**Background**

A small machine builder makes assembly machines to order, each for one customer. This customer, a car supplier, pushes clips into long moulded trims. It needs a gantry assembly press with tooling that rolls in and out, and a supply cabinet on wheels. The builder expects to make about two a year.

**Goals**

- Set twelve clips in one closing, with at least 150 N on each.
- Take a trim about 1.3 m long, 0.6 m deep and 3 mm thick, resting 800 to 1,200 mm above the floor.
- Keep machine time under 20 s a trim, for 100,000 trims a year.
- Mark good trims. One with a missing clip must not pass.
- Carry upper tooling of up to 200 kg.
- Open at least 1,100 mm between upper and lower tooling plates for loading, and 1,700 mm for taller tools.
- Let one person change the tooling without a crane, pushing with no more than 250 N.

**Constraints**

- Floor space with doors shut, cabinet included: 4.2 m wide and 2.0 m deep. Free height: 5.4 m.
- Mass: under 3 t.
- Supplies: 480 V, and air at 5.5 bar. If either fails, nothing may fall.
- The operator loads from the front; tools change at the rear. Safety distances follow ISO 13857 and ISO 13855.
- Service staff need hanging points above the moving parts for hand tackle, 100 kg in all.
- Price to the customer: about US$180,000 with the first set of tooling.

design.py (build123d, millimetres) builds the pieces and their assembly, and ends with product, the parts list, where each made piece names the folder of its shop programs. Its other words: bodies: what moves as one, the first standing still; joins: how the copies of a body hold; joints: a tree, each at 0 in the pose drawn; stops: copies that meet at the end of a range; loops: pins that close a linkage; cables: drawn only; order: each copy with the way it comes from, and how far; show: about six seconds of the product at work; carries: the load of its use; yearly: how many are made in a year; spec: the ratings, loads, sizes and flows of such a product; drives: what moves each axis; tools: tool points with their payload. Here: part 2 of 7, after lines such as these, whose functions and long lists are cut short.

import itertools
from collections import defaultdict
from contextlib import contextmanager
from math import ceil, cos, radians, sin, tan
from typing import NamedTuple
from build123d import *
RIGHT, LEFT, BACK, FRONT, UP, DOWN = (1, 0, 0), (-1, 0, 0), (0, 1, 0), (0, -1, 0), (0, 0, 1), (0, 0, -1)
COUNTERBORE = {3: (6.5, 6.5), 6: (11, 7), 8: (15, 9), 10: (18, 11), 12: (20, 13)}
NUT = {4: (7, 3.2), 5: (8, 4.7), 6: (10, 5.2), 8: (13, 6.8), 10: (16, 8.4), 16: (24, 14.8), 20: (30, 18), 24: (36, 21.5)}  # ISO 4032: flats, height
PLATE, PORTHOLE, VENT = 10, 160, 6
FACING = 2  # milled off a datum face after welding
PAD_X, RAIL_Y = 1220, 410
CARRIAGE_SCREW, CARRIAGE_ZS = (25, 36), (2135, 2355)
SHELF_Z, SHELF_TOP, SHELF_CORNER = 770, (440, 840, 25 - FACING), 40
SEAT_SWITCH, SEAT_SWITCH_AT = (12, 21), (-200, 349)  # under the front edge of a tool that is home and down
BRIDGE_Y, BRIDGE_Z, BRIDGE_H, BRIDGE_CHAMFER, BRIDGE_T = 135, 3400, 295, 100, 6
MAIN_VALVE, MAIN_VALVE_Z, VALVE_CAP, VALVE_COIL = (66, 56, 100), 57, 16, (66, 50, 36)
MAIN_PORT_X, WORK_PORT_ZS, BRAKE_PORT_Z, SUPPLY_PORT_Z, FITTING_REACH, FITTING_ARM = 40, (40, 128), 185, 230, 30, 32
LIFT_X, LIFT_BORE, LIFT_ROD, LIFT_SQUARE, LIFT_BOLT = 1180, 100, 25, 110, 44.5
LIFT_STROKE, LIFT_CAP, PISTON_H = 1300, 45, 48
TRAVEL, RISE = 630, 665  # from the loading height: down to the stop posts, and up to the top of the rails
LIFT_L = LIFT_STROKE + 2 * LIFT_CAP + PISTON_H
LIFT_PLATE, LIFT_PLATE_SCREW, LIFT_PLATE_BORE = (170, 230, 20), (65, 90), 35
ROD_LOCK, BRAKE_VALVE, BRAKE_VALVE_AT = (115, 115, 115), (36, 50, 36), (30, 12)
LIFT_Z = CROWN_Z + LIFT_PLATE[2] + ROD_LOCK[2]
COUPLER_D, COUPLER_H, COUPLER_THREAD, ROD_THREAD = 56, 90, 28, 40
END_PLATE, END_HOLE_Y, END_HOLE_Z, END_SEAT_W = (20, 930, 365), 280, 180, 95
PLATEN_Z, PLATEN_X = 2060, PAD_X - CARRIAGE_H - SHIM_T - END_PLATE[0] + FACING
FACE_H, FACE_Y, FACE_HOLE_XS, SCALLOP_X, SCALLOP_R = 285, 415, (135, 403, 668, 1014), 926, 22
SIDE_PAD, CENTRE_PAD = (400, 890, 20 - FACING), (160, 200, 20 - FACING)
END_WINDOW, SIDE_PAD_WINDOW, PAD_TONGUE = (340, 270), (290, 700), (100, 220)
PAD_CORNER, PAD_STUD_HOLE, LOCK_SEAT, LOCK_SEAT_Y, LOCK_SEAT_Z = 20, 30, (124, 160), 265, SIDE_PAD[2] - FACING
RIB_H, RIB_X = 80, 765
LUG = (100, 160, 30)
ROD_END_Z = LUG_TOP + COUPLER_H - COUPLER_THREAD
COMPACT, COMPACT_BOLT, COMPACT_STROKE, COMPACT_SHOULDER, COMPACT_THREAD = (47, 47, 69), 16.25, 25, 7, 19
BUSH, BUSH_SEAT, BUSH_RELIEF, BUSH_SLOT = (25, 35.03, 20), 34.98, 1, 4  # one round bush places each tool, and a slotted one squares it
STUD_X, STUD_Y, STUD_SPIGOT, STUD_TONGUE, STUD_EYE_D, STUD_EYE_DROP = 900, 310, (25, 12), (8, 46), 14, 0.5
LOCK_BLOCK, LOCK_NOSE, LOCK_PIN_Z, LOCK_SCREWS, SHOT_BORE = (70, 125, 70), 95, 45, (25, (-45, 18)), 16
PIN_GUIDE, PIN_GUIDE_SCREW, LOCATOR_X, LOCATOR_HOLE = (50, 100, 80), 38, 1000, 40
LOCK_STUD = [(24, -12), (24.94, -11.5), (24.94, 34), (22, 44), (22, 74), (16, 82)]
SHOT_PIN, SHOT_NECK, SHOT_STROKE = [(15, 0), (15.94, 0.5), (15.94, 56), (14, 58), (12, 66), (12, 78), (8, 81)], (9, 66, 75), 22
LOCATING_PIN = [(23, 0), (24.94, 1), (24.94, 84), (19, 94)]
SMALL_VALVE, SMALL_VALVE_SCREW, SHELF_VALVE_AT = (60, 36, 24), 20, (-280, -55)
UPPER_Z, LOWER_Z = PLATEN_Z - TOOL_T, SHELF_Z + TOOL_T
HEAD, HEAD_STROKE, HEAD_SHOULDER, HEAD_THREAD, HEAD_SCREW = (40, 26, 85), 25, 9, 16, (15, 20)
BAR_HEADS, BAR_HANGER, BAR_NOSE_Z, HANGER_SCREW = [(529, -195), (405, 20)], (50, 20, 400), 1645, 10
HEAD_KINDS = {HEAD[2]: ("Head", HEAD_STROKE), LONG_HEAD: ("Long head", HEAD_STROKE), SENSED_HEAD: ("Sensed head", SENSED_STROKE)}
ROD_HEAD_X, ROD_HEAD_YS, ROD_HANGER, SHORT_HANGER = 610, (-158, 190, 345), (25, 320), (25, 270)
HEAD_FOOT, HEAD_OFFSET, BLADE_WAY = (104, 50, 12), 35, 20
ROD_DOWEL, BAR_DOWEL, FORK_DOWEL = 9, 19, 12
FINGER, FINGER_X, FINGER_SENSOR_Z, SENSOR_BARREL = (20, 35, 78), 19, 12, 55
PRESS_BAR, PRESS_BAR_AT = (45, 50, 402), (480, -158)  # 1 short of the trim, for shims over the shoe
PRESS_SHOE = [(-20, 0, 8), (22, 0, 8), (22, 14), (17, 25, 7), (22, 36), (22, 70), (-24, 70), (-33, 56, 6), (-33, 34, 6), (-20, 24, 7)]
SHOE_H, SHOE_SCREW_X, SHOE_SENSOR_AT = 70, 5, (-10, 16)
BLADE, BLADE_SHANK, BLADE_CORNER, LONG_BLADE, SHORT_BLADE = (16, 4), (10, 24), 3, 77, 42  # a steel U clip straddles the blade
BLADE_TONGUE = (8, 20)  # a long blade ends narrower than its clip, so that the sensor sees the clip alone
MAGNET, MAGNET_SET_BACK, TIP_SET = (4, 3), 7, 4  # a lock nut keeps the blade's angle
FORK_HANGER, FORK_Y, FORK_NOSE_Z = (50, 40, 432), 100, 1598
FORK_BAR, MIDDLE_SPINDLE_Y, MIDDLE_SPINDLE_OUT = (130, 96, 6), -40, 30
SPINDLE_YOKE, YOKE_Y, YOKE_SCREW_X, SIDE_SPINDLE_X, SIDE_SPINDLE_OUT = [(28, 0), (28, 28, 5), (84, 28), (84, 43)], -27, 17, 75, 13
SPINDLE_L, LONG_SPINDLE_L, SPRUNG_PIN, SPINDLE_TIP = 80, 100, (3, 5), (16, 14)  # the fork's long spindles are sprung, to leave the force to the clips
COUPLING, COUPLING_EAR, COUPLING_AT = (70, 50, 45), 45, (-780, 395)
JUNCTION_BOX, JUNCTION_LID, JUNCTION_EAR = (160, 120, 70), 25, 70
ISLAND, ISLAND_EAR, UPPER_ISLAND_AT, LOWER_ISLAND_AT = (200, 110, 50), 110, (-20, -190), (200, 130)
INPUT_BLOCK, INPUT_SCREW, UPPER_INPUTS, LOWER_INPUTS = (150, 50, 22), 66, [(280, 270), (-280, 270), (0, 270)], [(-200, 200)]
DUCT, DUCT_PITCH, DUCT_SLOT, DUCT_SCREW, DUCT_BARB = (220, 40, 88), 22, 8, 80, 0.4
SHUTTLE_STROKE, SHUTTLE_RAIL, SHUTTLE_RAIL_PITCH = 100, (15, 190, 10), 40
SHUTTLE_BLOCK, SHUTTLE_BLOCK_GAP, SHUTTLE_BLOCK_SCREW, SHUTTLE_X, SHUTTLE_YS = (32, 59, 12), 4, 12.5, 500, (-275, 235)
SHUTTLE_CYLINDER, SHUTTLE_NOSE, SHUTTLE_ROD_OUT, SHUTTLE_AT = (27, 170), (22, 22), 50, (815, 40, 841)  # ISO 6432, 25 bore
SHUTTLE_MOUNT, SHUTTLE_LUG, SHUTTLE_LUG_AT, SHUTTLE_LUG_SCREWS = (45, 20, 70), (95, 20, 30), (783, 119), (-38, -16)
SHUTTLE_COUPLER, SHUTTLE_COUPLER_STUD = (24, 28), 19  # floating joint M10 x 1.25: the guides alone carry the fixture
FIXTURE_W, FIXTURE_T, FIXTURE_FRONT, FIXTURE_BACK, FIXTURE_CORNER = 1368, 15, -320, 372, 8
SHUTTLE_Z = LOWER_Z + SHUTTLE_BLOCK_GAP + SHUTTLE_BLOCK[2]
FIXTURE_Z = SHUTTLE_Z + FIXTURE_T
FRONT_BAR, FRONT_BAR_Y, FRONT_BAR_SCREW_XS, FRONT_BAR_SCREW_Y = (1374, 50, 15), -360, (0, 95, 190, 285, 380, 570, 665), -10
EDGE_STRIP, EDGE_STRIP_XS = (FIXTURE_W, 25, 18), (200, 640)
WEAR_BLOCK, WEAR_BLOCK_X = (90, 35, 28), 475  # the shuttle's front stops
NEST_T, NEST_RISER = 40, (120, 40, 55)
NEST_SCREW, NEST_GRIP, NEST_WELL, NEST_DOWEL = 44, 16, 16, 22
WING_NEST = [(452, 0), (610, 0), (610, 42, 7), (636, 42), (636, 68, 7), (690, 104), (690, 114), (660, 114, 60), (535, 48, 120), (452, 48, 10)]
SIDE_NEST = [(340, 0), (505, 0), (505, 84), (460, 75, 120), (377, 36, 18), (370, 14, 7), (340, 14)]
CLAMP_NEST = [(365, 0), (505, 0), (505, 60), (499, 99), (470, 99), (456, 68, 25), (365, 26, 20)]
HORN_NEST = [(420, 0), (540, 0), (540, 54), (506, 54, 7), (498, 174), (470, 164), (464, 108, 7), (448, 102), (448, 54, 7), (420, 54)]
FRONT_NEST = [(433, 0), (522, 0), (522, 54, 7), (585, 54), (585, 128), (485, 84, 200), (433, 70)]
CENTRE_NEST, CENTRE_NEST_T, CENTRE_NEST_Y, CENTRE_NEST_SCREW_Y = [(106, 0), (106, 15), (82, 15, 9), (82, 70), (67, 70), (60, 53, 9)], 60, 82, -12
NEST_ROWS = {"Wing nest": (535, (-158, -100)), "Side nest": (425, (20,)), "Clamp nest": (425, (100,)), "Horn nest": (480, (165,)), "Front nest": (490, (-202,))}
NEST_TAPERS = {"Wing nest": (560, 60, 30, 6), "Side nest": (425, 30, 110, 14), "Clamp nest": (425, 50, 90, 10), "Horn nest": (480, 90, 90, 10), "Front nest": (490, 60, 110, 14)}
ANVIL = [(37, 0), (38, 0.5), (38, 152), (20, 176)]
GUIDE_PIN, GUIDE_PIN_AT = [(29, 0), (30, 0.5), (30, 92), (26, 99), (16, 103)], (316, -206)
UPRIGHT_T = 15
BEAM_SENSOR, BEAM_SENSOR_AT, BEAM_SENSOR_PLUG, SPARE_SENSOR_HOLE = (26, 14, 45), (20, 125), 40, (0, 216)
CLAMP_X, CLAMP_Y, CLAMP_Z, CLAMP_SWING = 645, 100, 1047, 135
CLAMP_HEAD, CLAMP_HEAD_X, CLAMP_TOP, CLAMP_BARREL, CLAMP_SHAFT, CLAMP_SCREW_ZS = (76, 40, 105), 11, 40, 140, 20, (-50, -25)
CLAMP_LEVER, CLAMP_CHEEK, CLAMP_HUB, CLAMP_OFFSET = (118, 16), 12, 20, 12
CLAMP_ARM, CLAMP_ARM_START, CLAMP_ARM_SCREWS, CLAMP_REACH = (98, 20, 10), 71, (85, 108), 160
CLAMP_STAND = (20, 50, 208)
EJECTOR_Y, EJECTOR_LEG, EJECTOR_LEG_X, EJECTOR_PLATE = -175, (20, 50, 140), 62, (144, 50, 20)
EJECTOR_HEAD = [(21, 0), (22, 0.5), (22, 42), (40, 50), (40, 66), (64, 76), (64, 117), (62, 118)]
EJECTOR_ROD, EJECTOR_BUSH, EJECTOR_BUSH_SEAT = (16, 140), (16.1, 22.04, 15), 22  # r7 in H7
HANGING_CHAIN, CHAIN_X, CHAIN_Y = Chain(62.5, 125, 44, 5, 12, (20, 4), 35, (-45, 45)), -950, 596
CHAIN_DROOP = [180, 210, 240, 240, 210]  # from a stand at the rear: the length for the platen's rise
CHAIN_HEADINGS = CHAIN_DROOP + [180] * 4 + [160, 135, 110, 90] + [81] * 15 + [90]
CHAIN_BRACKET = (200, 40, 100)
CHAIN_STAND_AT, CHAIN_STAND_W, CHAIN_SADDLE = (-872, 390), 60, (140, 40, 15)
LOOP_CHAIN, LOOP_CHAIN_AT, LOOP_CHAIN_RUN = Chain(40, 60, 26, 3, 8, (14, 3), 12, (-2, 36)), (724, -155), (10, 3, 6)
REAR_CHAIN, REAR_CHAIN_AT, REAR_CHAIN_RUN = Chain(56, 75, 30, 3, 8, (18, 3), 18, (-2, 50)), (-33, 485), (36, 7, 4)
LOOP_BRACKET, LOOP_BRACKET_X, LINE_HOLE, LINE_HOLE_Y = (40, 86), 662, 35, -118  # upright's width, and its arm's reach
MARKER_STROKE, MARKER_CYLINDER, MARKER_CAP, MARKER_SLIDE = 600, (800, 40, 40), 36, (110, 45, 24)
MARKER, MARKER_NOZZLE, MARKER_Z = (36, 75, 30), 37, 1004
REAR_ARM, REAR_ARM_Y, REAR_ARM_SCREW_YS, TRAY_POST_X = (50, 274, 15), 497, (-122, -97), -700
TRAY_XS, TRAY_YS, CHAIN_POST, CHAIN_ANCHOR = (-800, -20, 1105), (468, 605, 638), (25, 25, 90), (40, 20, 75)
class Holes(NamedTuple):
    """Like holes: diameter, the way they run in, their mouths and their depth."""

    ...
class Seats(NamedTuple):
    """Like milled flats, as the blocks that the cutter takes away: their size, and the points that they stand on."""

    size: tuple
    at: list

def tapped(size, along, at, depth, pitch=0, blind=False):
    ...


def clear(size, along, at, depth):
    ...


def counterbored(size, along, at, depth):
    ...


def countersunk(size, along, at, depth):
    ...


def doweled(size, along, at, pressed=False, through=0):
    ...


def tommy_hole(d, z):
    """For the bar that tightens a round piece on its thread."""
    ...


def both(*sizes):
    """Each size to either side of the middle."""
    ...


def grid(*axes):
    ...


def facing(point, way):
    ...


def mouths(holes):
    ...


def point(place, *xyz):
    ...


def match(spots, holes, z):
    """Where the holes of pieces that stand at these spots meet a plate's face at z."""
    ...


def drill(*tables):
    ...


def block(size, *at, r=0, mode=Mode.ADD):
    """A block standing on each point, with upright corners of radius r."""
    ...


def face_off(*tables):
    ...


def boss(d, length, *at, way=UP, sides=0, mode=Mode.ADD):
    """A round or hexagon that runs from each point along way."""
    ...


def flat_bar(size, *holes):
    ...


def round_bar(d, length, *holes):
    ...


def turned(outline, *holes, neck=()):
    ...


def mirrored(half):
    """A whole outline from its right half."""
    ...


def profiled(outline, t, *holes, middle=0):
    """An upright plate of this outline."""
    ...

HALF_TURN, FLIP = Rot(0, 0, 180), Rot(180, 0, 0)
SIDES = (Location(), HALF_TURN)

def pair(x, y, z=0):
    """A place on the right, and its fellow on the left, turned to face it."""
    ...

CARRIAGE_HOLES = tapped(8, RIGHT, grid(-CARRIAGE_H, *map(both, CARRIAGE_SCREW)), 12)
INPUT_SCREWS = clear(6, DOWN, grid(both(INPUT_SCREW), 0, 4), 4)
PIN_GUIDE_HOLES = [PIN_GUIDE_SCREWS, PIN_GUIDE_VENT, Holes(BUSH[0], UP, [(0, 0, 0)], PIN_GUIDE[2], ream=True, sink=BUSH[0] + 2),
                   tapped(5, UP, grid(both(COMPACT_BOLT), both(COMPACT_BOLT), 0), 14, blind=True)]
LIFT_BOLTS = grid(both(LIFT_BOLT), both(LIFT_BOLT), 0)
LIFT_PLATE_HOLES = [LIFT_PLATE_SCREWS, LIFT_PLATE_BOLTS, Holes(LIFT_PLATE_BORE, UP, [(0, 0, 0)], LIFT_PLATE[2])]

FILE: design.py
def make_valve_coil(size=VALVE_COIL):
    width, depth, height = size
    with BuildPart() as coil_:
        block(size)
        fillet(coil_.edges().filter_by(Axis.X), 9)
        boss(18, 6, (width / 2, 0, height / 2), way=RIGHT)  # core nut
        block((28, 18, 28), (0, depth / 2 + 4, height / 2 - 14), r=3)  # EN 175301-803 plug
    return coil_.part


def make_exhaust_silencer():
    with BuildPart() as silencer:
        add(turned([(21, -12), (21, 0), (26, 0), (26, 14), (22, 44), (16, 48)]))  # G1/2
        boss(27, 10, sides=6)
    return silencer.part


def make_stroke_regulator():
    with BuildPart() as regulator:
        boss(21, 12, way=DOWN)  # G1/2
        boss(46, 40, sides=6)
        boss(34, 75)  # locking knob
    return regulator.part


def make_hose_tee(tiers=1):
    with BuildPart() as tee:
        boss(21, 12, way=DOWN)  # G1/2
        block((34, 30, tiers * FITTING_REACH + 15), r=5)
        boss(22, 2 * FITTING_ARM, *[(0, -FITTING_ARM, (k + 1) * FITTING_REACH) for k in range(tiers)], way=BACK, sides=6)
    return tee.part


def make_hose_elbow():
    with BuildPart() as elbow:
        boss(21, 12, way=DOWN)  # G1/2
        block((34, 30, FITTING_REACH + 15), r=5)
        boss(22, FITTING_ARM, (0, 0, FITTING_REACH), way=BACK, sides=6)
    return elbow.part


# ---------------------------------------------------------------- lift cylinders
LIFT_THREADS = tapped(10, UP, LIFT_BOLTS, 20)
LIFT_PORTS = tapped(21, RIGHT, grid(-LIFT_SQUARE / 2, 0, (LIFT_CAP / 2, LIFT_L - LIFT_CAP / 2)), 14, 1.814)  # G1/2
COUPLER_SOCKET = tapped(20, DOWN, [(0, 0, COUPLER_H)], COUPLER_THREAD + 3, 1.5)
PISTON_Z = LIFT_Z + LIFT_CAP + LIFT_STROKE - RISE - ROD_END_Z


def make_cylinder_plate():
    return flat_bar(LIFT_PLATE, *LIFT_PLATE_HOLES)


def make_rod_lock():
    with BuildPart() as lock:
        block(ROD_LOCK, r=6)
        block(BRAKE_VALVE, (-(ROD_LOCK[0] + BRAKE_VALVE[0]) / 2, *BRAKE_VALVE_AT), r=3)
        drill(clear(10, UP, LIFT_BOLTS, ROD_LOCK[2]), Holes(LIFT_ROD + 0.2, DOWN, [(0, 0, ROD_LOCK[2])], ROD_LOCK[2], bore=(55.2, 36)))
    return lock.part


def make_lift_cylinder():
    with BuildPart() as cylinder:
        with BuildSketch():
            RectangleRounded(LIFT_SQUARE - 2, LIFT_SQUARE - 2, 14)
            with PolarLocations(LIFT_SQUARE / 2, 4), Locations(*grid(0, both(28))):
                Rectangle(12, 6, mode=Mode.SUBTRACT)  # switch slots
        extrude(amount=LIFT_L)
        block((LIFT_SQUARE, LIFT_SQUARE, LIFT_CAP), (0, 0, 0), (0, 0, LIFT_L - LIFT_CAP), r=8)
        boss(55, 35, way=DOWN)  # ISO 15552 pilot
        boss(LIFT_BORE, LIFT_L - 2 * LIFT_CAP, (0, 0, LIFT_CAP), mode=Mode.SUBTRACT)
        drill(Holes(LIFT_ROD + 0.1, UP, [(0, 0, 0)], LIFT_CAP), LIFT_THREADS, LIFT_PORTS)
    return cylinder.part


def make_lift_rod():
    land, groove = LIFT_BORE - 0.1, LIFT_BORE - 8
    piston = [(LIFT_ROD, 0), (land, 0), (land, 12), (groove, 12), (groove, 18), (land, 18), (land, 30), (groove, 30), (groove, 36), (land, 36), (land, PISTON_H)]
    return turned([(20, 0), (20, ROD_THREAD), (LIFT_ROD, ROD_THREAD), *[(d, PISTON_Z + z) for d, z in piston]])


def make_reed_switch():
    with BuildPart() as switch:
        block((6, 10, 36), (-3, 0, 0), r=1)
        block((4, 6, 36), (2, 0, 0))
    return switch.part


def make_floating_joint():
    with BuildPart() as joint:
        boss(20, COUPLER_THREAD, way=DOWN)
        boss(COUPLER_D, 50)
        boss(NUT[20][0], COUPLER_H, sides=6)
        drill(COUPLER_SOCKET)
    return joint.part


# ---------------------------------------------------------------- tool locks
COMPACT_SCREWS = clear(5, UP, grid(both(COMPACT_BOLT), both(COMPACT_BOLT), -COMPACT[2]), COMPACT[2])
ROD_SOCKET = tapped(10, UP, [(0, 0, 0)], COMPACT_THREAD + 2, 1.25, blind=True)  # ISO 21287 rod end
LOCK_BLOCK_SCREWS = clear(8, DOWN, grid(both(LOCK_SCREWS[0]), LOCK_SCREWS[1], LOCK_BLOCK[2]), LOCK_BLOCK[2])
SHOT_PIN_ROOM = Holes(18, BACK, [(0, -LOCK_NOSE, LOCK_PIN_Z)], 30, blind=True)
LOCK_BLOCK_HOLES = [
    LOCK_BLOCK_SCREWS,
    Holes(BUSH_SEAT, UP, [(0, 0, 0)], BUSH[2], blind=True, ream=True),
    Holes(BUSH[0] + BUSH_RELIEF, UP, [(0, 0, 0)], LOCK_BLOCK[2]),
    SHOT_PIN_ROOM,
    Holes(SHOT_BORE, FRONT, [(0, LOCK_BLOCK[1] - LOCK_NOSE, LOCK_PIN_Z)], LOCK_BLOCK[1] - SHOT_PIN_ROOM.depth, ream=True),
    Holes(3, DOWN, [(0, 5 - LOCK_NOSE, LOCK_BLOCK[2])], LOCK_BLOCK[2] - LOCK_PIN_Z),  # vent
    tapped(5, BACK, grid(both(COMPACT_BOLT), -LOCK_NOSE, [LOCK_PIN_Z + z for z in both(COMPACT_BOLT)]), 14, blind=True),
]
STUD_THREAD = tapped(10, UP, [(0, 0, LOCK_STUD[0][1])], 22, blind=True)
STUD_DOWELS = doweled(3, UP, grid(0, both(ROD_DOWEL), LOCK_STUD[0][1]))
STUD_EYE = Holes(STUD_EYE_D, BACK, [(0, -STUD_TONGUE[0] / 2, LOCK_SEAT_Z + LOCK_PIN_Z - STUD_EYE_DROP)], STUD_TONGUE[0], ream=True)
STUD_FLATS = Seats((BUSH[0], BUSH[0], LOCK_STUD[-1][1] - STUD_TONGUE[1]), grid(0, both((STUD_TONGUE[0] + BUSH[0]) / 2), STUD_TONGUE[1]))
SHOT_PIN_TOMMY, LOCATING_PIN_TOMMY = tommy_hole(SHOT_PIN[1][0], 33), tommy_hole(LOCATING_PIN[1][0], 33)
SMALL_VALVE_SCREWS = clear(5, DOWN, grid(both(SMALL_VALVE_SCREW), 0, SMALL_VALVE[2]), SMALL_VALVE[2])
LOCK_VALVE_PORTS = [tapped(13, (-side, 0, 0), [(side * SMALL_VALVE[0] / 2, 0, SMALL_VALVE[2] / 2)], 6.5, 1.337) for side in (-1, 1)]  # G1/4


def make_lock_block():
    with BuildPart() as lock:
        with BuildSketch():
            with Locations((0, -LOCK_NOSE)):
                Rectangle(*LOCK_BLOCK[:2], align=(Align.CENTER, Align.MIN))
        extrude(amount=LOCK_BLOCK[2])
        drill(*LOCK_BLOCK_HOLES)
        with Locations(mouths(SHOT_PIN_ROOM)[0] * Pos(0, 0, -SHOT_PIN_ROOM.depth) * FLIP):  # the drill's point leads the pin in
            Cone(SHOT_PIN_ROOM.d / 2, 0, 0.3 * SHOT_PIN_ROOM.d, align=None, mode=Mode.SUBTRACT)
    return lock.part


def make_pin_guide():
    return flat_bar(PIN_GUIDE, *PIN_GUIDE_HOLES)


def make_lock_stud():
    with BuildPart() as stud:
        add(turned(LOCK_STUD))
        face_off(STUD_FLATS)
        drill(STUD_THREAD, STUD_DOWELS, STUD_EYE)
    return stud.part


def make_shot_pin():
    return turned(SHOT_PIN, ROD_SOCKET, SHOT_PIN_TOMMY, neck=SHOT_NECK)


def make_locating_pin():
    return turned(LOCATING_PIN, ROD_SOCKET, LOCATING_PIN_TOMMY)


def make_bush(bore, outside, length):
    return turned([(outside - 1, 0), (outside, 1), (outside, length - 1), (outside - 1, length)], Holes(bore, UP, [(0, 0, 0)], length, sink=bore + 2))


def make_clearance_bush():
    return make_bush(BUSH[0] + BUSH_RELIEF, *BUSH[1:])


def make_slotted_bush():
    with BuildPart() as bush:
        add(make_bush(*BUSH))
        with BuildSketch():
            SlotCenterToCenter(BUSH_SLOT, BUSH[0])
        extrude(amount=BUSH[2], mode=Mode.SUBTRACT)
    return bush.part


def make_compact_cylinder():
    with BuildPart() as cylinder:
        block(COMPACT, (0, 0, -COMPACT[2]), r=5)
        boss(11, 16, *grid(COMPACT[0] / 2, 0, (-10, 10 - COMPACT[2])), way=RIGHT)  # push-in fittings
        block((6, 8, COMPACT[2]), *grid(0, both(COMPACT[1] / 2), -COMPACT[2]), mode=Mode.SUBTRACT)  # switch slots
        boss(32, COMPACT_STROKE + 21, (0, 0, -60.5), mode=Mode.SUBTRACT)
        drill(COMPACT_SCREWS, Holes(12.1, DOWN, [(0, 0, 0)], 15))
    return cylinder.part


def make_compact_rod():
    return turned([(31.9, -67), (31.9, -47), (12, -47), (12, 0), (10, 0), (10, COMPACT_THREAD)])


def make_lock_valve():
    with BuildPart() as valve:
        block(SMALL_VALVE, r=2)
        drill(SMALL_VALVE_SCREWS, *LOCK_VALVE_PORTS)
    return valve.part


def make_silencer():
    with BuildPart() as silencer:
        boss(13, 5, way=DOWN)  # G1/4
        boss(17, 12, sides=6)
        boss(15, 45)
        boss(22, 18, (0, 0, 27))
    return silencer.part


def make_push_fitting():
    with BuildPart() as fitting:
        boss(13, 5, way=DOWN)  # G1/4
        boss(18, 25, sides=6)
        Hole(2)
    return fitting.part


# ---------------------------------------------------------------- platen
END_PLATE_HOLES = clear(8, RIGHT, [(0, side + y, z0 - PLATEN_Z + z) for side, z0 in grid(both(RAIL_Y), CARRIAGE_ZS) for _, y, z in CARRIAGE_HOLES.at], END_PLATE[0])
CARRIAGE_SEATS = Seats((FACING, END_SEAT_W, END_PLATE[2]), grid(END_PLATE[0] - FACING / 2, both((END_PLATE[1] - END_SEAT_W) / 2), 0))
SIDE_PAD_X = PLATEN_X - SIDE_PAD[0] / 2
LOCK_SEATS = Seats((*LOCK_SEAT, FACING), grid(STUD_X - SIDE_PAD_X, both(LOCK_SEAT_Y), LOCK_SEAT_Z))
LOCKS_ON_PAD = [Pos(STUD_X - SIDE_PAD_X, 0, LOCK_SEAT_Z) * side * Pos(0, STUD_Y) for side in SIDES]
SIDE_PAD_HOLES = tapped(8, DOWN, match(LOCKS_ON_PAD, LOCK_BLOCK_SCREWS, LOCK_SEAT_Z), LOCK_SEAT_Z)
CENTRE_PAD_Y = (SIDE_PAD[1] - CENTRE_PAD[1]) / 2
VALVE_ON_PAD, INPUTS_ON_PAD = (Pos(side * CENTRE_PAD[0] / 4, y, CENTRE_PAD[2]) * Rot(0, 0, 90) for side, y in ((1, -68), (-1, -22)))
CENTRE_PAD_HOLES = [tapped(size, DOWN, match([spot], holes, CENTRE_PAD[2]), CENTRE_PAD[2])
                    for size, spot, holes in ((5, VALVE_ON_PAD, SMALL_VALVE_SCREWS), (6, INPUTS_ON_PAD, INPUT_SCREWS))]
LUG_HOLE = tapped(20, DOWN, [(0, 0, LUG[2])], LUG[2], 1.5)


def make_platen_face():
    with BuildPart() as face:
        with BuildSketch(Plane.XZ):
            Rectangle(2 * PLATEN_X, FACE_H, align=(Align.CENTER, Align.MIN))
            with Locations(*grid(both(*FACE_HOLE_XS), FACE_H / 2)):
                Circle(PORTHOLE / 2, mode=Mode.SUBTRACT)
            with Locations(*grid(both(SCALLOP_X), 0)):
                Circle(SCALLOP_R, mode=Mode.SUBTRACT)
        extrude(amount=PLATE / 2, both=True)
    return face.part


def make_platen_end():
    with BuildPart() as end:
        with BuildSketch(Plane.YZ):
            Rectangle(*END_PLATE[1:], align=(Align.CENTER, Align.MIN))
            with Locations(*grid(both(END_HOLE_Y), END_HOLE_Z)):
                Circle(PORTHOLE / 2, mode=Mode.SUBTRACT)
            with Locations((0, END_HOLE_Z)):
                RectangleRounded(*END_WINDOW, SHELF_CORNER, mode=Mode.SUBTRACT)
        extrude(amount=END_PLATE[0])
        face_off(CARRIAGE_SEATS)
        drill(END_PLATE_HOLES)
    return end.part


def make_platen_side_pad():
    with BuildPart() as pad:
        with BuildSketch():
            Rectangle(*SIDE_PAD[:2])
            RectangleRounded(*SIDE_PAD_WINDOW, SHELF_CORNER, mode=Mode.SUBTRACT)
            with Locations(*grid(STUD_X - SIDE_PAD_X, both(STUD_Y))):
                RectangleRounded(*PAD_TONGUE, PAD_CORNER)
                Circle(PAD_STUD_HOLE / 2, mode=Mode.SUBTRACT)
        extrude(amount=SIDE_PAD[2])
        face_off(LOCK_SEATS)
        drill(SIDE_PAD_HOLES)
    return pad.part


def make_platen_centre_pad():
    return flat_bar(CENTRE_PAD, *CENTRE_PAD_HOLES)


def make_platen_rib():
    return flat_bar((BRIDGE_T, 2 * FACE_Y - PLATE, RIB_H))


def make_lift_lug():
    return flat_bar(LUG, LUG_HOLE)


# ---------------------------------------------------------------- tool heads
HEAD_CROSS_HOLES = clear(5, BACK, grid(both(HEAD_SCREW[0]), -HEAD[1] / 2, HEAD_SCREW[1]), HEAD[1])
HEAD_NOSE_HOLES = tapped(5, UP, grid(both(HEAD_SCREW[0]), 0, 0), 10)
TIP_THREAD = tapped(6, UP, [(0, 0, 0)], HEAD_THREAD, blind=True)
MAGNET_SEATS = {length: Holes(MAGNET[0] + 0.1, BACK, [(0, -BLADE[1] / 2, length - MAGNET_SET_BACK)], BLADE[1]) for length in (LONG_BLADE, SHORT_BLADE)}
BLADE_FLATS = {length: Seats((BLADE[0], (BLADE_SHANK[0] - BLADE[1]) / 2, length - BLADE_SHANK[1]), grid(0, both((BLADE_SHANK[0] + BLADE[1]) / 4), BLADE_SHANK[1]))
               for length in MAGNET_SEATS}
STUD_SOCKET, POST_THREAD = (tapped(8, UP, [(0, 0, 0)], depth, blind=True) for depth in (18, 26))


def end_holes(z, along):
    """Two M6 in the end of a bar."""
    return tapped(6, along, grid(both(HANGER_SCREW), 0, z), 16, blind=True)


def rod_dowels(z, along):
    """Two in the end of a round hanger: pressed in at its top, a slip fit on its foot's."""
    return doweled(3, along, grid(0, both(ROD_DOWEL), z), pressed=along == DOWN)


BAR_DOWELS = doweled(6, DOWN, grid(both(BAR_DOWEL), 0, BAR_HANGER[2]), pressed=True)
FORK_DOWELS = doweled(6, DOWN, grid(0, both(FORK_DOWEL), FORK_HANGER[2]), pressed=True)
FOOT_DOWELS = doweled(3, DOWN, grid(0, both(ROD_DOWEL), HEAD_FOOT[2]), pressed=True, through=HEAD_FOOT[2])
BAR_NOSE, FORK_NOSE = BAR_NOSE_Z - UPPER_Z + BAR_HANGER[2], FORK_NOSE_Z - UPPER_Z + FORK_HANGER[2]
BAR_HANGER_HOLES = [BAR_DOWELS, end_holes(BAR_HANGER[2], DOWN), tapped(5, BACK, grid(both(HEAD_SCREW[0]), -BAR_HANGER[1] / 2, BAR_NOSE + HEAD_SCREW[1]), BAR_HANGER[1])]
FORK_HANGER_HOLES = [FORK_DOWELS, end_holes(FORK_HANGER[2], DOWN)] + [
    tapped(5, (-side, 0, 0), grid(side * FORK_HANGER[0] / 2, both(HEAD_SCREW[0]), FORK_NOSE + HEAD_SCREW[1]), 12, blind=True) for side in (-1, 1)]
SHOE_SCREWS = clear(6, UP, grid(SHOE_SCREW_X, both(HANGER_SCREW), SHOE_H - NEST_GRIP), NEST_GRIP)
SHOE_WELLS = Holes(COUNTERBORE[6][0], UP, match(SIDES[:1], SHOE_SCREWS, 0), SHOE_H - NEST_GRIP, blind=True)
SHOE_SENSOR_HOLE = tapped(8, BACK, [(SHOE_SENSOR_AT[0], -NEST_T / 2, SHOE_SENSOR_AT[1])], NEST_T, 1)
PRESS_BAR_HOLES = [end_holes(PRESS_BAR[2], DOWN), tapped(6, UP, SHOE_WELLS.at, 18, blind=True)]
ROD_HANGER_HOLES, SHORT_HANGER_HOLES = ([tapped(10, DOWN, [(0, 0, length)], 20, blind=True), STUD_SOCKET, rod_dowels(length, DOWN), rod_dowels(0, UP)]
                                        for _, length in (ROD_HANGER, SHORT_HANGER))
HEAD_ON_FOOT, FINGER_ON_FOOT = Pos(-HEAD_OFFSET, 0, HEAD_FOOT[2]) * Rot(0, 0, -90), Pos(FINGER_X, 0, -FINGER[2])
FINGER_THREADS = tapped(6, DOWN, grid(0, both(HANGER_SCREW), FINGER[2]), 16, blind=True)
FINGER_HOLES = [FINGER_THREADS, tapped(8, LEFT, [(FINGER[0] / 2, 0, FINGER_SENSOR_Z)], FINGER[0], 1)]
FOOT_ROD_SCREW = clear(8, UP, [(0, 0, 0)], HEAD_FOOT[2])
FOOT_HEAD_SCREWS = clear(5, UP, match([HEAD_ON_FOOT], HEAD_NOSE_HOLES, 0), HEAD_FOOT[2])
FOOT_FINGER_SCREWS = clear(6, DOWN, match([FINGER_ON_FOOT], FINGER_THREADS, HEAD_FOOT[2]), HEAD_FOOT[2])
HEAD_FOOT_HOLES = [FOOT_ROD_SCREW, FOOT_DOWELS, FOOT_HEAD_SCREWS, FOOT_FINGER_SCREWS, Holes(BLADE_WAY, UP, [(-HEAD_OFFSET, 0, 0)], HEAD_FOOT[2])]
FORK_HEAD_X = (FORK_HANGER[0] + HEAD[1]) / 2
YOKE_H = SPINDLE_YOKE[-1][1]
YOKE_SCREWS = clear(5, UP, grid(both(YOKE_SCREW_X), YOKE_Y, 0), FORK_BAR[2])
YOKE_HOLES = [tapped(5, UP, grid(both(YOKE_SCREW_X), 0, 0), 16, blind=True), tapped(6, DOWN, grid(both(SIDE_SPINDLE_X), 0, YOKE_H), YOKE_H - SPINDLE_YOKE[-2][1])]
FORK_BAR_HOLES = [YOKE_SCREWS, Holes(6.2, UP, grid(both(FORK_HEAD_X), 0, 0), FORK_BAR[2]), tapped(6, UP, [(0, MIDDLE_SPINDLE_Y, 0)], FORK_BAR[2])]


def make_head_cylinder(length=HEAD[2]):
    _, stroke = HEAD_KINDS[length]
    with BuildPart() as cylinder:
        block((*HEAD[:2], length), r=2)
        block((6, 8, length - 35), (0, -HEAD[1] / 2, 35), mode=Mode.SUBTRACT)  # switch slot
        boss(9, 14, *grid(both(11), 0, length))  # push-in fittings
        with BuildSketch(Plane.XY.offset(length - 14.5)):
            Ellipse(12.6, 8)  # an oval piston keeps the blade from turning
        extrude(amount=-stroke - 16, mode=Mode.SUBTRACT)
        drill(HEAD_CROSS_HOLES, HEAD_NOSE_HOLES, Holes(8.1, UP, [(0, 0, 0)], length - stroke - 30))
    return cylinder.part


def make_head_rod(length=HEAD[2]):
    piston = HEAD_SHOULDER + length - 30
    with BuildPart() as rod:
        boss(6, HEAD_THREAD, way=DOWN)
        boss(8, piston)
        with BuildSketch(Plane.XY.offset(piston)):
            Ellipse(12.5, 7.9)
        extrude(amount=15)
    return rod.part


def blade_blank(length):
    half = BLADE[0] / 2
    if length == LONG_BLADE:
        side, root = BLADE_TONGUE[0] / 2, length - BLADE_TONGUE[1]
        tip = [(half, root - (half - side)), (side, root, BLADE_CORNER), (side, length)]
    else:
        tip = [(half, length - 3 * BLADE_CORNER), (half - BLADE_CORNER, length)]
    return profiled(mirrored([(half, 0), *tip]), BLADE_SHANK[0])


def clip_blade(length):
    with BuildPart() as blade:
        add(blade_blank(length))
        face_off(BLADE_FLATS[length])
        drill(TIP_THREAD, MAGNET_SEATS[length])
    return blade.part


def make_long_blade():
    return clip_blade(LONG_BLADE)


def make_short_blade():
    return clip_blade(SHORT_BLADE)

def make_bar_hanger():
    return flat_bar(BAR_HANGER, *BAR_HANGER_HOLES)


def make_rod_hanger():
    return round_bar(*ROD_HANGER, *ROD_HANGER_HOLES)


def make_short_hanger():
    return round_bar(*SHORT_HANGER, *SHORT_HANGER_HOLES)


def make_head_foot():
    return flat_bar(HEAD_FOOT, *HEAD_FOOT_HOLES)


def make_sensor_finger():
    return flat_bar(FINGER, *FINGER_HOLES)


def proximity_switch(d, barrel):
    with BuildPart() as sensor:
        boss(d, barrel, way=DOWN)  # fine thread, pitch 1
        boss(d + 5, 4, sides=6)  # lock nut
        boss(d, 22)
        boss(d + 2, 24, (0, 0, 22))
    return sensor.part


def make_clip_sensor():
    """Set 1 mm off the clip's edge; the bare tongue is out of its range."""
    return proximity_switch(8, SENSOR_BARREL)


def make_seat_switch():
    return proximity_switch(*SEAT_SWITCH)


def make_press_bar():
    return flat_bar(PRESS_BAR, *PRESS_BAR_HOLES)


def make_press_shoe():
    return profiled(PRESS_SHOE, NEST_T, SHOE_WELLS, SHOE_SCREWS, SHOE_SENSOR_HOLE)


def make_shoe_sensor():
    return proximity_switch(8, NEST_T)


def make_fork_hanger():
    return flat_bar(FORK_HANGER, *FORK_HANGER_HOLES)


def make_fork_bar():
    with BuildPart() as bar:
        with BuildSketch():
            RectangleRounded(*FORK_BAR[:2], FORK_BAR[2])
        extrude(amount=FORK_BAR[2])
        drill(*FORK_BAR_HOLES)
    return bar.part


def make_spindle_yoke():
    return profiled(mirrored(SPINDLE_YOKE), PLATE, *YOKE_HOLES)


def make_spindle():
    return round_bar(6, SPINDLE_L)


def make_sprung_spindle():
    """A threaded sleeve, with the pin that its spring pushes out."""
    pin, travel = SPRUNG_PIN
    return turned([(pin, 0), (pin, travel), (6, travel), (6, LONG_SPINDLE_L)])


def make_spindle_tip():
    d, high = SPINDLE_TIP
    return turned([(d - 6, -high), (d, 3 - high), (d, -2), (d - 4, 0)])


# ---------------------------------------------------------------- fittings on the tools
JUNCTION_SCREWS = clear(6, DOWN, grid(0, both(JUNCTION_EAR), 4), 4)
JUNCTION_ENTRIES = [Holes(13, LEFT, [(JUNCTION_BOX[0] / 2 + 40, 0, 30)], 44), Holes(13, BACK, grid(both(45), -JUNCTION_BOX[1] / 2 - 20, 30), 24)]
ISLAND_SCREWS = clear(6, DOWN, grid(both(ISLAND_EAR), 0, 4), 4)
COUPLING_SCREWS = clear(6, DOWN, grid(both(COUPLING_EAR), 0, 4), 4)
DUCT_SCREWS = clear(6, DOWN, grid(both(DUCT_SCREW), 0, 2), 2)
ISLAND_PORT_XS = [16 * k - 88 for k in range(12)]
ISLAND_THROTTLE_Y = 42  # a locked needle in each exhaust of each valve
INPUT_PORTS = grid((-42, -14, 14, 42), both(12), INPUT_BLOCK[2])


def make_junction_box():
    with BuildPart() as box:
        block(JUNCTION_BOX, r=8)
        block((40, 2 * JUNCTION_EAR + 18, JUNCTION_SCREWS.depth), r=4)
        block((JUNCTION_BOX[0] - 8, JUNCTION_BOX[1] - 8, JUNCTION_BOX[2]), (0, 0, 4), r=4, mode=Mode.SUBTRACT)
        block((110, 40, 40), (0, 0, 4))  # terminals
        for entries in JUNCTION_ENTRIES:
            boss(22, entries.depth, *entries.at, way=entries.along)  # glands
        drill(JUNCTION_SCREWS, *JUNCTION_ENTRIES)
    return box.part


def make_junction_lid():
    with BuildPart() as lid:
        block((*JUNCTION_BOX[:2], JUNCTION_LID), r=8)
        chamfer(lid.edges().group_by(Axis.Z)[-1], 3)
        boss(8, 2, *grid(*[both(size / 2 - 10) for size in JUNCTION_BOX[:2]], JUNCTION_LID))  # heads of its captive screws
        block((JUNCTION_BOX[0] - 8, JUNCTION_BOX[1] - 8, JUNCTION_LID - 4), r=4, mode=Mode.SUBTRACT)
    return lid.part


def make_tool_socket():
    with BuildPart() as socket:
        block((2 * COUPLING_EAR + 18, COUPLING[1], COUPLING_SCREWS.depth), r=4)
        block(COUPLING, r=4)
        block((COUPLING[0] - 20, 30, 25), (0, -COUPLING[1] / 2, 14), mode=Mode.SUBTRACT)  # off centre, so that the plug goes in one way only
        drill(COUPLING_SCREWS)
    return socket.part


def make_tool_plug():
    with BuildPart() as plug:
        block((*COUPLING[:2], COUPLING[2] - 5), (0, -COUPLING[1], 5), r=4)
        block((COUPLING[0] - 20.2, 28, 24.8), (0, -COUPLING[1] / 2, 14.1))
        block((30, COUPLING[1], 4), (0, -COUPLING[1] / 2, COUPLING[2]), r=4)  # latch
    return plug.part


def make_valve_island():
    with BuildPart() as island:
        block((2 * ISLAND_EAR + 18, 40, ISLAND_SCREWS.depth))
        block((*ISLAND[:2], ISLAND[2] / 2))
        block((14, ISLAND[1] - 6, ISLAND[2]), *grid(ISLAND_PORT_XS, 0, 0))
        boss(9, 10, *grid(ISLAND_PORT_XS, both(20), ISLAND[2]), sides=6)
        boss(7, 6, *grid(ISLAND_PORT_XS, both(ISLAND_THROTTLE_Y), ISLAND[2]))
        drill(ISLAND_SCREWS)
    return island.part


def make_input_block():
    with BuildPart() as inputs:
        block((*INPUT_BLOCK[:2], INPUT_SCREWS.depth), r=8)
        block((2 * INPUT_SCREW - 16, *INPUT_BLOCK[1:]), r=4)
        boss(12, 10, *INPUT_PORTS)  # keyed M12 sockets
        drill(INPUT_SCREWS)
    return inputs.part


def make_wire_duct():
    length, width, height = DUCT
    with BuildPart() as duct:
        block(DUCT)
        block((length, width - 4, height), (0, 0, 2), mode=Mode.SUBTRACT)
        with BuildSketch(Plane.XY.offset(16)):
            with GridLocations(DUCT_PITCH, 0, length // DUCT_PITCH, 1):
                Rectangle(DUCT_SLOT, width)
        extrude(amount=height - 26, mode=Mode.SUBTRACT)
        block((length, 2 * DUCT_BARB, 3), *grid(0, both(width / 2), height - 7), mode=Mode.SUBTRACT)
        drill(DUCT_SCREWS)
    return duct.part


def make_duct_cover():
    with BuildPart() as cover:
        block((DUCT[0], DUCT[1] + 4, 9), (0, 0, -7))
        with BuildSketch(Plane.YZ):
            half = [(DUCT[1] / 2, -7), (DUCT[1] / 2 - DUCT_BARB, -5), (DUCT[1] / 2 - DUCT_BARB, -4), (DUCT[1] / 2, -4), (DUCT[1] / 2, 0)]
            Polygon(*half, *[(-y, z) for y, z in reversed(half)], align=None)
        extrude(amount=DUCT[0] / 2, both=True, mode=Mode.SUBTRACT)
    return cover.part


# ---------------------------------------------------------------- energy chains
def end_screws(chain):
    return clear(6, UP, grid(both(chain.screw), chain.pitch / 2, chain.height / 2 - chain.bar[1]), 2 * chain.bar[1])


def end_seat(chain, link):
    """The middle of the face that an end link is screwed to."""
    return point(link, 0, chain.pitch / 2, chain.height / 2 + chain.bar[1])


def chain_links(chain, start, headings):
    """Each link's place, pin to pin from the start."""
    pins = itertools.accumulate(headings, lambda pin, a: pin + Vector(0, cos(radians(a)), sin(radians(a))) * chain.pitch, initial=Vector())
    return [start * Pos(pin) * Rot(a, 0, 0) for pin, a in zip(pins, headings)]


def rolled(count, before, round_bend, by=0):
    """Headings of a chain that is folded back on itself, with its bend rolled by so many links toward the fixed end."""
    return [180 * min(max((k + 1 + by - before) / round_bend, 0), 1) for k in range(count)]


FOOT_THREADS = end_holes(0, UP)
ARM_Z = LOWER_Z + REAR_ARM[2]
TRAY_Z = ARM_Z + CHAIN_POST[2]
CHAIN_Z = LOWER_Z + HANGING_CHAIN.height / 2 + HANGING_CHAIN.bar[1] - sum(HANGING_CHAIN.pitch * sin(radians(a)) for a in CHAIN_DROOP)
LINKS = chain_links(HANGING_CHAIN, Pos(CHAIN_X, CHAIN_Y, CHAIN_Z), CHAIN_HEADINGS)
LOOP_LINKS = chain_links(LOOP_CHAIN, Pos(*LOOP_CHAIN_AT, LOWER_Z + LOOP_CHAIN.height / 2 + LOOP_CHAIN.bar[1]) * HALF_TURN, rolled(*LOOP_CHAIN_RUN))
REAR_LINKS = chain_links(REAR_CHAIN, Plane((*REAR_CHAIN_AT, TRAY_Z + PLATE + REAR_CHAIN.width / 2 + 0.2), DOWN, BACK).location, rolled(*REAR_CHAIN_RUN))
STAND_SEAT, BRACKET_SEAT = (end_seat(HANGING_CHAIN, LINKS[k]) for k in (0, -1))
ANCHOR_SEAT, MARKER_SEAT = (end_seat(REAR_CHAIN, REAR_LINKS[k]) for k in (0, -1))
LOOP_SEAT = end_seat(LOOP_CHAIN, LOOP_LINKS[-1])

CHAIN_BRACKET_SPOT = Pos(CHAIN_X, BRACKET_SEAT[1] - CHAIN_BRACKET[1] / 2)
CHAIN_BRACKET_THREADS = tapped(8, DOWN, grid(both(2 * HANGING_CHAIN.screw), 0, CHAIN_BRACKET[2]), 18, blind=True)
CHAIN_BRACKET_HOLES = [CHAIN_BRACKET_THREADS, tapped(6, FRONT, grid(both(HANGING_CHAIN.screw), CHAIN_BRACKET[1] / 2, BRACKET_SEAT[2] - UPPER_Z + CHAIN_BRACKET[2]), 16, blind=True)]
STAND_REACH, STAND_H = STAND_SEAT[1] - CHAIN_STAND_AT[1], STAND_SEAT[2] - CHAIN_SADDLE[2] - LOWER_Z
CHAIN_STAND_SPOT, SADDLE_SPOT = Pos(*CHAIN_STAND_AT) * Rot(0, 0, 90), Pos(CHAIN_STAND_AT[0] + PLATE - CHAIN_SADDLE[0] / 2, STAND_SEAT[1])
CHAIN_STAND_HOLES = [tapped(8, UP, grid(both(CHAIN_STAND_W / 3), 0, 0), 18, blind=True), tapped(6, DOWN, match([Pos(STAND_REACH, 0)], FOOT_THREADS, STAND_H), 16, blind=True)]
SADDLE_SCREWS = clear(6, DOWN, grid(CHAIN_SADDLE[0] / 2 - PLATE, both(HANGER_SCREW), CHAIN_SADDLE[2]), CHAIN_SADDLE[2])
SADDLE_THREADS = tapped(6, DOWN, grid([CHAIN_X - SADDLE_SPOT.position.X + x for x in both(HANGING_CHAIN.screw)], 0, CHAIN_SADDLE[2]), CHAIN_SADDLE[2])
LOOP_BRACKET_SPOT, LOOP_BRACKET_H = Pos(LOOP_BRACKET_X, LOOP_SEAT[1]), LOOP_SEAT[2] - FIXTURE_Z
LOOP_BRACKET_HOLES = [FOOT_THREADS, tapped(6, DOWN, grid([LOOP_SEAT[0] - LOOP_BRACKET_X + x for x in both(LOOP_CHAIN.screw)], 0, LOOP_BRACKET_H), UPRIGHT_T)]

MARKER_X, MARKER_Y, MARKER_FOOT = MARKER_SEAT[0], MARKER_SEAT[1] - UPRIGHT_T - MARKER_SLIDE[1] / 2, (MARKER_CYLINDER[0] - MARKER_CAP) / 2
MARKER_SPOT, TRAY_POST_Y = Pos(MARKER_X - MARKER_STROKE / 2, MARKER_Y), sum(TRAY_YS[1:]) / 2
REAR_ARM_SPOTS = [Pos(x, REAR_ARM_Y) for x in (TRAY_POST_X, *[MARKER_SPOT.position.X + x for x in both(MARKER_FOOT)])]
REAR_ARM_SCREWS = counterbored(8, DOWN, grid(0, REAR_ARM_SCREW_YS, REAR_ARM[2]), REAR_ARM[2])
ARM_FOOT_SCREWS = clear(6, UP, match([Pos(0, MARKER_Y - REAR_ARM_Y)], FOOT_THREADS, 0), REAR_ARM[2])
ARM_POST_SCREW = clear(8, UP, [(0, TRAY_POST_Y - REAR_ARM_Y, 0)], REAR_ARM[2])
CHAIN_POST_HOLES = [STUD_SOCKET, tapped(8, DOWN, [(0, 0, CHAIN_POST[2])], 24, blind=True)]
TRAY_SCREWS = countersunk(8, DOWN, match(REAR_ARM_SPOTS, ARM_POST_SCREW, PLATE), PLATE)
ANCHOR_SPOT = Pos(ANCHOR_SEAT[0], ANCHOR_SEAT[1] + CHAIN_ANCHOR[1] / 2)
ANCHOR_SCREWS = clear(6, UP, match([ANCHOR_SPOT], FOOT_THREADS, 0), PLATE)
ANCHOR_HOLES = [FOOT_THREADS, tapped(6, BACK, grid(0, -CHAIN_ANCHOR[1] / 2, [ANCHOR_SEAT[2] - TRAY_Z - PLATE + z for z in both(REAR_CHAIN.screw)]), CHAIN_ANCHOR[1])]
MARKER_CYLINDER_THREADS = tapped(6, UP, match(pair(MARKER_FOOT, 0), FOOT_THREADS, 0), 12)
SLIDE_Z = ARM_Z + MARKER_CYLINDER[2] + 1
SLIDE_THREADS, MARKER_THREADS = (tapped(6, FRONT, grid(both(HANGER_SCREW), y, z), 12) for y, z in ((MARKER_SLIDE[1] / 2, MARKER_SLIDE[2] / 2), (0, 0)))
MARKER_POST = (40, UPRIGHT_T, MARKER_Z + MARKER[2] / 2 - SLIDE_Z)
MARKER_POST_SCREWS = clear(6, FRONT, grid(both(HANGER_SCREW), UPRIGHT_T / 2, (MARKER_SLIDE[2] / 2, MARKER_Z - SLIDE_Z)), UPRIGHT_T)
MARKER_POST_THREADS = tapped(6, FRONT, grid(0, UPRIGHT_T / 2, [MARKER_SEAT[2] - SLIDE_Z + z for z in both(REAR_CHAIN.screw)]), UPRIGHT_T)


def chain_cheeks(chain):
    """Stepped side plates: the eye lies outside, the pin end inside the next link's eye."""
    pitch, width, height, cheek, pin = chain[:5]
    step = width / 2 - cheek
    with BuildPart() as cheeks:
        with BuildSketch(Plane.YZ.offset(step + 0.1)):
            Circle(height / 2)
            Rectangle(pitch / 2, height, align=(Align.MIN, Align.CENTER))
            Circle(pin / 2 + 0.1, mode=Mode.SUBTRACT)
        extrude(amount=cheek - 0.1)
        with BuildSketch(Plane.YZ.offset(step - 0.1)), Locations((pitch, 0)):
            Circle(height / 2)
            Rectangle(pitch / 2, height, align=(Align.MAX, Align.CENTER))
        extrude(amount=0.1 - cheek)
        block((2 * cheek, pitch - height - 4, height), (step, pitch / 2, -height / 2))
        boss(pin, cheek, (step - 0.1, pitch, 0), way=RIGHT)
        mirror(about=Plane.YZ)
    return cheeks.part


def make_chain_link(chain):
    with BuildPart() as link:
        add(chain_cheeks(chain))
        block((chain.width - 3 * chain.cheek, *chain.bar), *grid(0, chain.pitch / 2, (-chain.height / 2, chain.height / 2 - chain.bar[1])))
    return link.part


def make_chain_end(chain):
    with BuildPart() as link:
        add(chain_cheeks(chain))
        block((chain.width - 3 * chain.cheek, chain.bar[0], 2 * chain.bar[1]), (0, chain.pitch / 2, chain.height / 2 - chain.bar[1]))
        drill(end_screws(chain))
    return link.part


def make_chain_bracket():
    return flat_bar(CHAIN_BRACKET, *CHAIN_BRACKET_HOLES)


def make_chain_stand():
    foot, head = CHAIN_STAND_W / 2, CHAIN_SADDLE[1] / 2
    outline = [(-foot, 0), (foot, 0), (foot, foot, PLATE), (STAND_REACH + head, STAND_H - foot), (STAND_REACH + head, STAND_H), (STAND_REACH - head, STAND_H), (-foot, foot + PLATE)]
    return profiled(outline, UPRIGHT_T, *CHAIN_STAND_HOLES)


def make_chain_saddle():
    return flat_bar(CHAIN_SADDLE, SADDLE_SCREWS, SADDLE_THREADS)


def make_loop_bracket():
    half, reach, under = LOOP_BRACKET[0] / 2, LOOP_BRACKET[1], LOOP_BRACKET_H - UPRIGHT_T
    return profiled([(-half, 0), (half, 0), (half, under, 8), (reach, under), (reach, LOOP_BRACKET_H), (0, LOOP_BRACKET_H), (-half, 2 * half)], UPRIGHT_T, *LOOP_BRACKET_HOLES)


def make_rear_arm():
    return flat_bar(REAR_ARM, REAR_ARM_SCREWS, ARM_FOOT_SCREWS, ARM_POST_SCREW)


def make_chain_post():
    return flat_bar(CHAIN_POST, *CHAIN_POST_HOLES)


def make_chain_tray():
    (left, step, right), (front, ledge, back) = TRAY_XS, TRAY_YS
    with BuildPart() as plate:
        with BuildSketch() as outline:
            Polygon((left, front), (step, front), (step, ledge), (right, ledge), (right, back), (left, back), align=None)
            fillet(outline.vertices(), FIXTURE_CORNER)
        extrude(amount=PLATE)
        drill(TRAY_SCREWS, ANCHOR_SCREWS)
    return plate.part


def make_chain_anchor():
    return flat_bar(CHAIN_ANCHOR, *ANCHOR_HOLES)


def make_marker_cylinder():
    length, width, height = MARKER_CYLINDER
    bore = length - 2 * MARKER_CAP
    with BuildPart() as cylinder:
        block(MARKER_CYLINDER)
        chamfer(cylinder.edges().filter_by(Axis.X), 4)
        block((MARKER_CAP, width, height), *grid(both(MARKER_FOOT), 0, 0), r=3)
        boss(11, 14, *grid(both(MARKER_FOOT), -width / 2, height / 2), way=FRONT)  # push-in fittings
        boss(25, bore, (-bore / 2, 0, height / 2), way=RIGHT, mode=Mode.SUBTRACT)
        block((bore, 6.2, height), (0, 0, height / 2), mode=Mode.SUBTRACT)
        drill(MARKER_CYLINDER_THREADS)
    return cylinder.part


def make_marker_slide():
    piston, drop = MARKER_CYLINDER[0] - 2 * MARKER_CAP - MARKER_STROKE, SLIDE_Z - ARM_Z - MARKER_CYLINDER[2] / 2
    with BuildPart() as slide:
        block(MARKER_SLIDE, r=4)
        block((MARKER_SLIDE[0] / 2, 6, drop), (0, 0, -drop))
        boss(24.9, piston - 0.2, (0.1 - piston / 2, 0, -drop), way=RIGHT)
        drill(SLIDE_THREADS)
    return slide.part


def make_marker_post():
    return flat_bar(MARKER_POST, MARKER_POST_SCREWS, MARKER_POST_THREADS)


def make_marker():
    _, length, height = MARKER
    with BuildPart() as marker:
        block(MARKER, (0, -length / 2, -height / 2))
        fillet(marker.edges().filter_by(Axis.Y), 5)
        add(facing((0, -length, 0), FRONT) * turned([(18, 0), (18, MARKER_NOZZLE - 14), (5, MARKER_NOZZLE)]))
        drill(MARKER_THREADS)
    return marker.part


# ---------------------------------------------------------------- fixture
def nest_holes(height, *spots):
    """Screws from above, away from where clips are pressed: their holes, the dowels' holes, and the wells for their heads."""
    return [clear(8, UP, [(*spot, 0) for spot in spots], NEST_GRIP), NEST_DOWELS, Holes(NEST_WELL, DOWN, [(*spot, height) for spot in spots], height - NEST_GRIP, blind=True)]


NEST_DOWELS, RISER_DOWELS = (doweled(6, way, grid(both(NEST_DOWEL), 0, z), pressed=way == DOWN) for way, z in ((UP, 0), (DOWN, NEST_RISER[2])))
NEST_OUTLINES = {"Wing nest": WING_NEST, "Side nest": SIDE_NEST, "Clamp nest": CLAMP_NEST, "Horn nest": HORN_NEST, "Front nest": FRONT_NEST, "Centre nest": mirrored(CENTRE_NEST)}
NEST_HOLES = {name: nest_holes(max(z for _, z, *_ in NEST_OUTLINES[name]), *grid([k * NEST_SCREW for k in spots], y)) for name, spots, y in (
    ("Wing nest", (-1, 0), 0), ("Side nest", (0, 1), 0), ("Clamp nest", (-1, 0), 0), ("Horn nest", (-1, 1), 0), ("Front nest", (-1, 0), 0), ("Centre nest", (-1, 1), CENTRE_NEST_SCREW_Y))}
NEST_FLANKS = {name: [Plane(Pos(x - NEST_ROWS[name][0], side * NEST_T / 2, z) * Rot(0, 90 - toward, 0) * Rot(side * (angle - 90), 0, 0)) for side in (-1, 1)]
               for name, (x, z, toward, angle) in NEST_TAPERS.items()}
NEST_RISER_HOLES = [clear(8, UP, grid(both(0, NEST_SCREW), 0, 0), NEST_RISER[2]), NEST_DOWELS, RISER_DOWELS]
WEAR_BLOCK_THREAD = tapped(10, LEFT, [(WEAR_BLOCK[0] / 2, 0, WEAR_BLOCK[2] / 2)], 15, blind=True)
EDGE_STRIP_HOLES = countersunk(6, BACK, grid(both(*EDGE_STRIP_XS), -EDGE_STRIP[1] / 2, 8), EDGE_STRIP[1])
WEAR_BLOCK_HOLES = countersunk(6, DOWN, grid(both(WEAR_BLOCK[0] / 6), 0, WEAR_BLOCK[2]), WEAR_BLOCK[2])
WEAR_BLOCK_SPOTS = [Pos(x, FIXTURE_FRONT - EDGE_STRIP[1] - WEAR_BLOCK[1] / 2 - FRONT_BAR_Y) for x in both(WEAR_BLOCK_X)]
FRONT_BAR_SCREWS = clear(6, DOWN, grid(both(*FRONT_BAR_SCREW_XS), FRONT_BAR_SCREW_Y, FRONT_BAR[2]), FRONT_BAR[2])
FRONT_BAR_THREADS = tapped(6, DOWN, match(WEAR_BLOCK_SPOTS, WEAR_BLOCK_HOLES, FRONT_BAR[2]), FRONT_BAR[2])
SHUTTLE_RAIL_HOLES = Holes(3.5, DOWN, grid(0, both(0, SHUTTLE_RAIL_PITCH, 2 * SHUTTLE_RAIL_PITCH), SHUTTLE_RAIL[2]), SHUTTLE_RAIL[2], bore=(6, 4.5))
SHUTTLE_BLOCK_THREADS = tapped(3, DOWN, grid(both(SHUTTLE_BLOCK_SCREW), both(SHUTTLE_BLOCK_SCREW), SHUTTLE_Z - LOWER_Z), 4.5)
SHUTTLE_MOUNT_HOLES = [FOOT_THREADS, tapped(SHUTTLE_NOSE[0], BACK, [(0, -SHUTTLE_MOUNT[1] / 2, SHUTTLE_AT[2] - LOWER_Z)], SHUTTLE_MOUNT[1], 1.5)]
SHUTTLE_COUPLER_SOCKET = tapped(10, DOWN, [(0, 0, SHUTTLE_COUPLER[1])], 10, 1.25)
SHUTTLE_LUG_HOLES = [tapped(6, UP, grid(SHUTTLE_LUG_SCREWS, 0, 0), 16, blind=True),
                     tapped(10, BACK, [(SHUTTLE_AT[0] - SHUTTLE_LUG_AT[0], -SHUTTLE_LUG[1] / 2, SHUTTLE_AT[2] - FIXTURE_Z)], SHUTTLE_LUG[1], 1.25)]
BEAM_SENSOR_SCREWS = clear(5, BACK, grid(0, -BEAM_SENSOR[1] / 2, (10, 35)), BEAM_SENSOR[1])
SENSOR_POST_HOLES = [FOOT_THREADS, tapped(5, BACK, [(x, -UPRIGHT_T / 2, z) for x, z in (
    SPARE_SENSOR_HOLE, *[(BEAM_SENSOR_AT[0], BEAM_SENSOR_AT[1] + z) for *_, z in BEAM_SENSOR_SCREWS.at])], UPRIGHT_T)]
CLAMP_BACK = CLAMP_HEAD_X + CLAMP_HEAD[0] / 2
CLAMP_THREADS = tapped(6, LEFT, grid(CLAMP_BACK, both(HANGER_SCREW), CLAMP_SCREW_ZS), 12)
CLAMP_STAND_SCREWS = clear(6, LEFT, [(CLAMP_STAND[0] / 2, y, CLAMP_Z - FIXTURE_Z + z) for _, y, z in CLAMP_THREADS.at], CLAMP_STAND[0])
CLAMP_STAND_THREADS = tapped(8, UP, grid(0, both(CLAMP_STAND[1] / 4), 0), 26, blind=True)
CLAMP_LEVER_SCREWS = clear(6, UP, grid(CLAMP_ARM_SCREWS, 0, -CLAMP_OFFSET - CLAMP_LEVER[1]), CLAMP_LEVER[1])
CLAMP_ARM_X = CLAMP_ARM_START + CLAMP_ARM[0] / 2
CLAMP_ARM_THREADS = tapped(6, UP, grid([x - CLAMP_ARM_X for x in (*CLAMP_ARM_SCREWS, CLAMP_REACH)], 0, 0), CLAMP_ARM[2])
EJECTOR_LEG_HOLES = [tapped(6, way, grid(0, both(HANGER_SCREW), z), 18, blind=True) for way, z in ((UP, 0), (DOWN, EJECTOR_LEG[2]))]
EJECTOR_PLATE_SCREWS = clear(6, UP, grid(both(EJECTOR_LEG_X), both(HANGER_SCREW), 0), EJECTOR_PLATE[2])
EJECTOR_PLATE_HOLES = [EJECTOR_PLATE_SCREWS, Holes(24, UP, [(0, 0, 0)], EJECTOR_PLATE[2]),
                       tapped(5, UP, grid(both(COMPACT_BOLT), both(COMPACT_BOLT), 0), EJECTOR_PLATE[2])]
EJECTOR_ROD_HOLES = [STUD_SOCKET, tommy_hole(EJECTOR_ROD[0], EJECTOR_ROD[1] - 30)]
EJECTOR_HEAD_THREAD = tapped(8, DOWN, [(0, 0, EJECTOR_HEAD[-1][1])], 18, blind=True)


def nest_blank(name):
    return profiled(NEST_OUTLINES[name], NEST_T, *NEST_HOLES[name], middle=NEST_ROWS[name][0])


def nest(name):
    """A block cut to the underside of the workpiece, and tapered toward its tip."""
    with BuildPart() as piece:
        add(nest_blank(name))
        for flank in NEST_FLANKS[name]:
            split(bisect_by=flank, keep=Keep.BOTTOM)
    return piece.part


def make_wing_nest():
    return nest("Wing nest")


def make_side_nest():
    return nest("Side nest")


def make_clamp_nest():
    return nest("Clamp nest")


def make_horn_nest():
    return nest("Horn nest")


def make_front_nest():
    return nest("Front nest")


def make_centre_nest():
    return profiled(NEST_OUTLINES["Centre nest"], CENTRE_NEST_T, *NEST_HOLES["Centre nest"])


def make_nest_riser():
    return flat_bar(NEST_RISER, *NEST_RISER_HOLES)


def make_anvil():
    return turned(ANVIL, POST_THREAD)


def make_guide_pin():
    return turned(GUIDE_PIN, POST_THREAD)
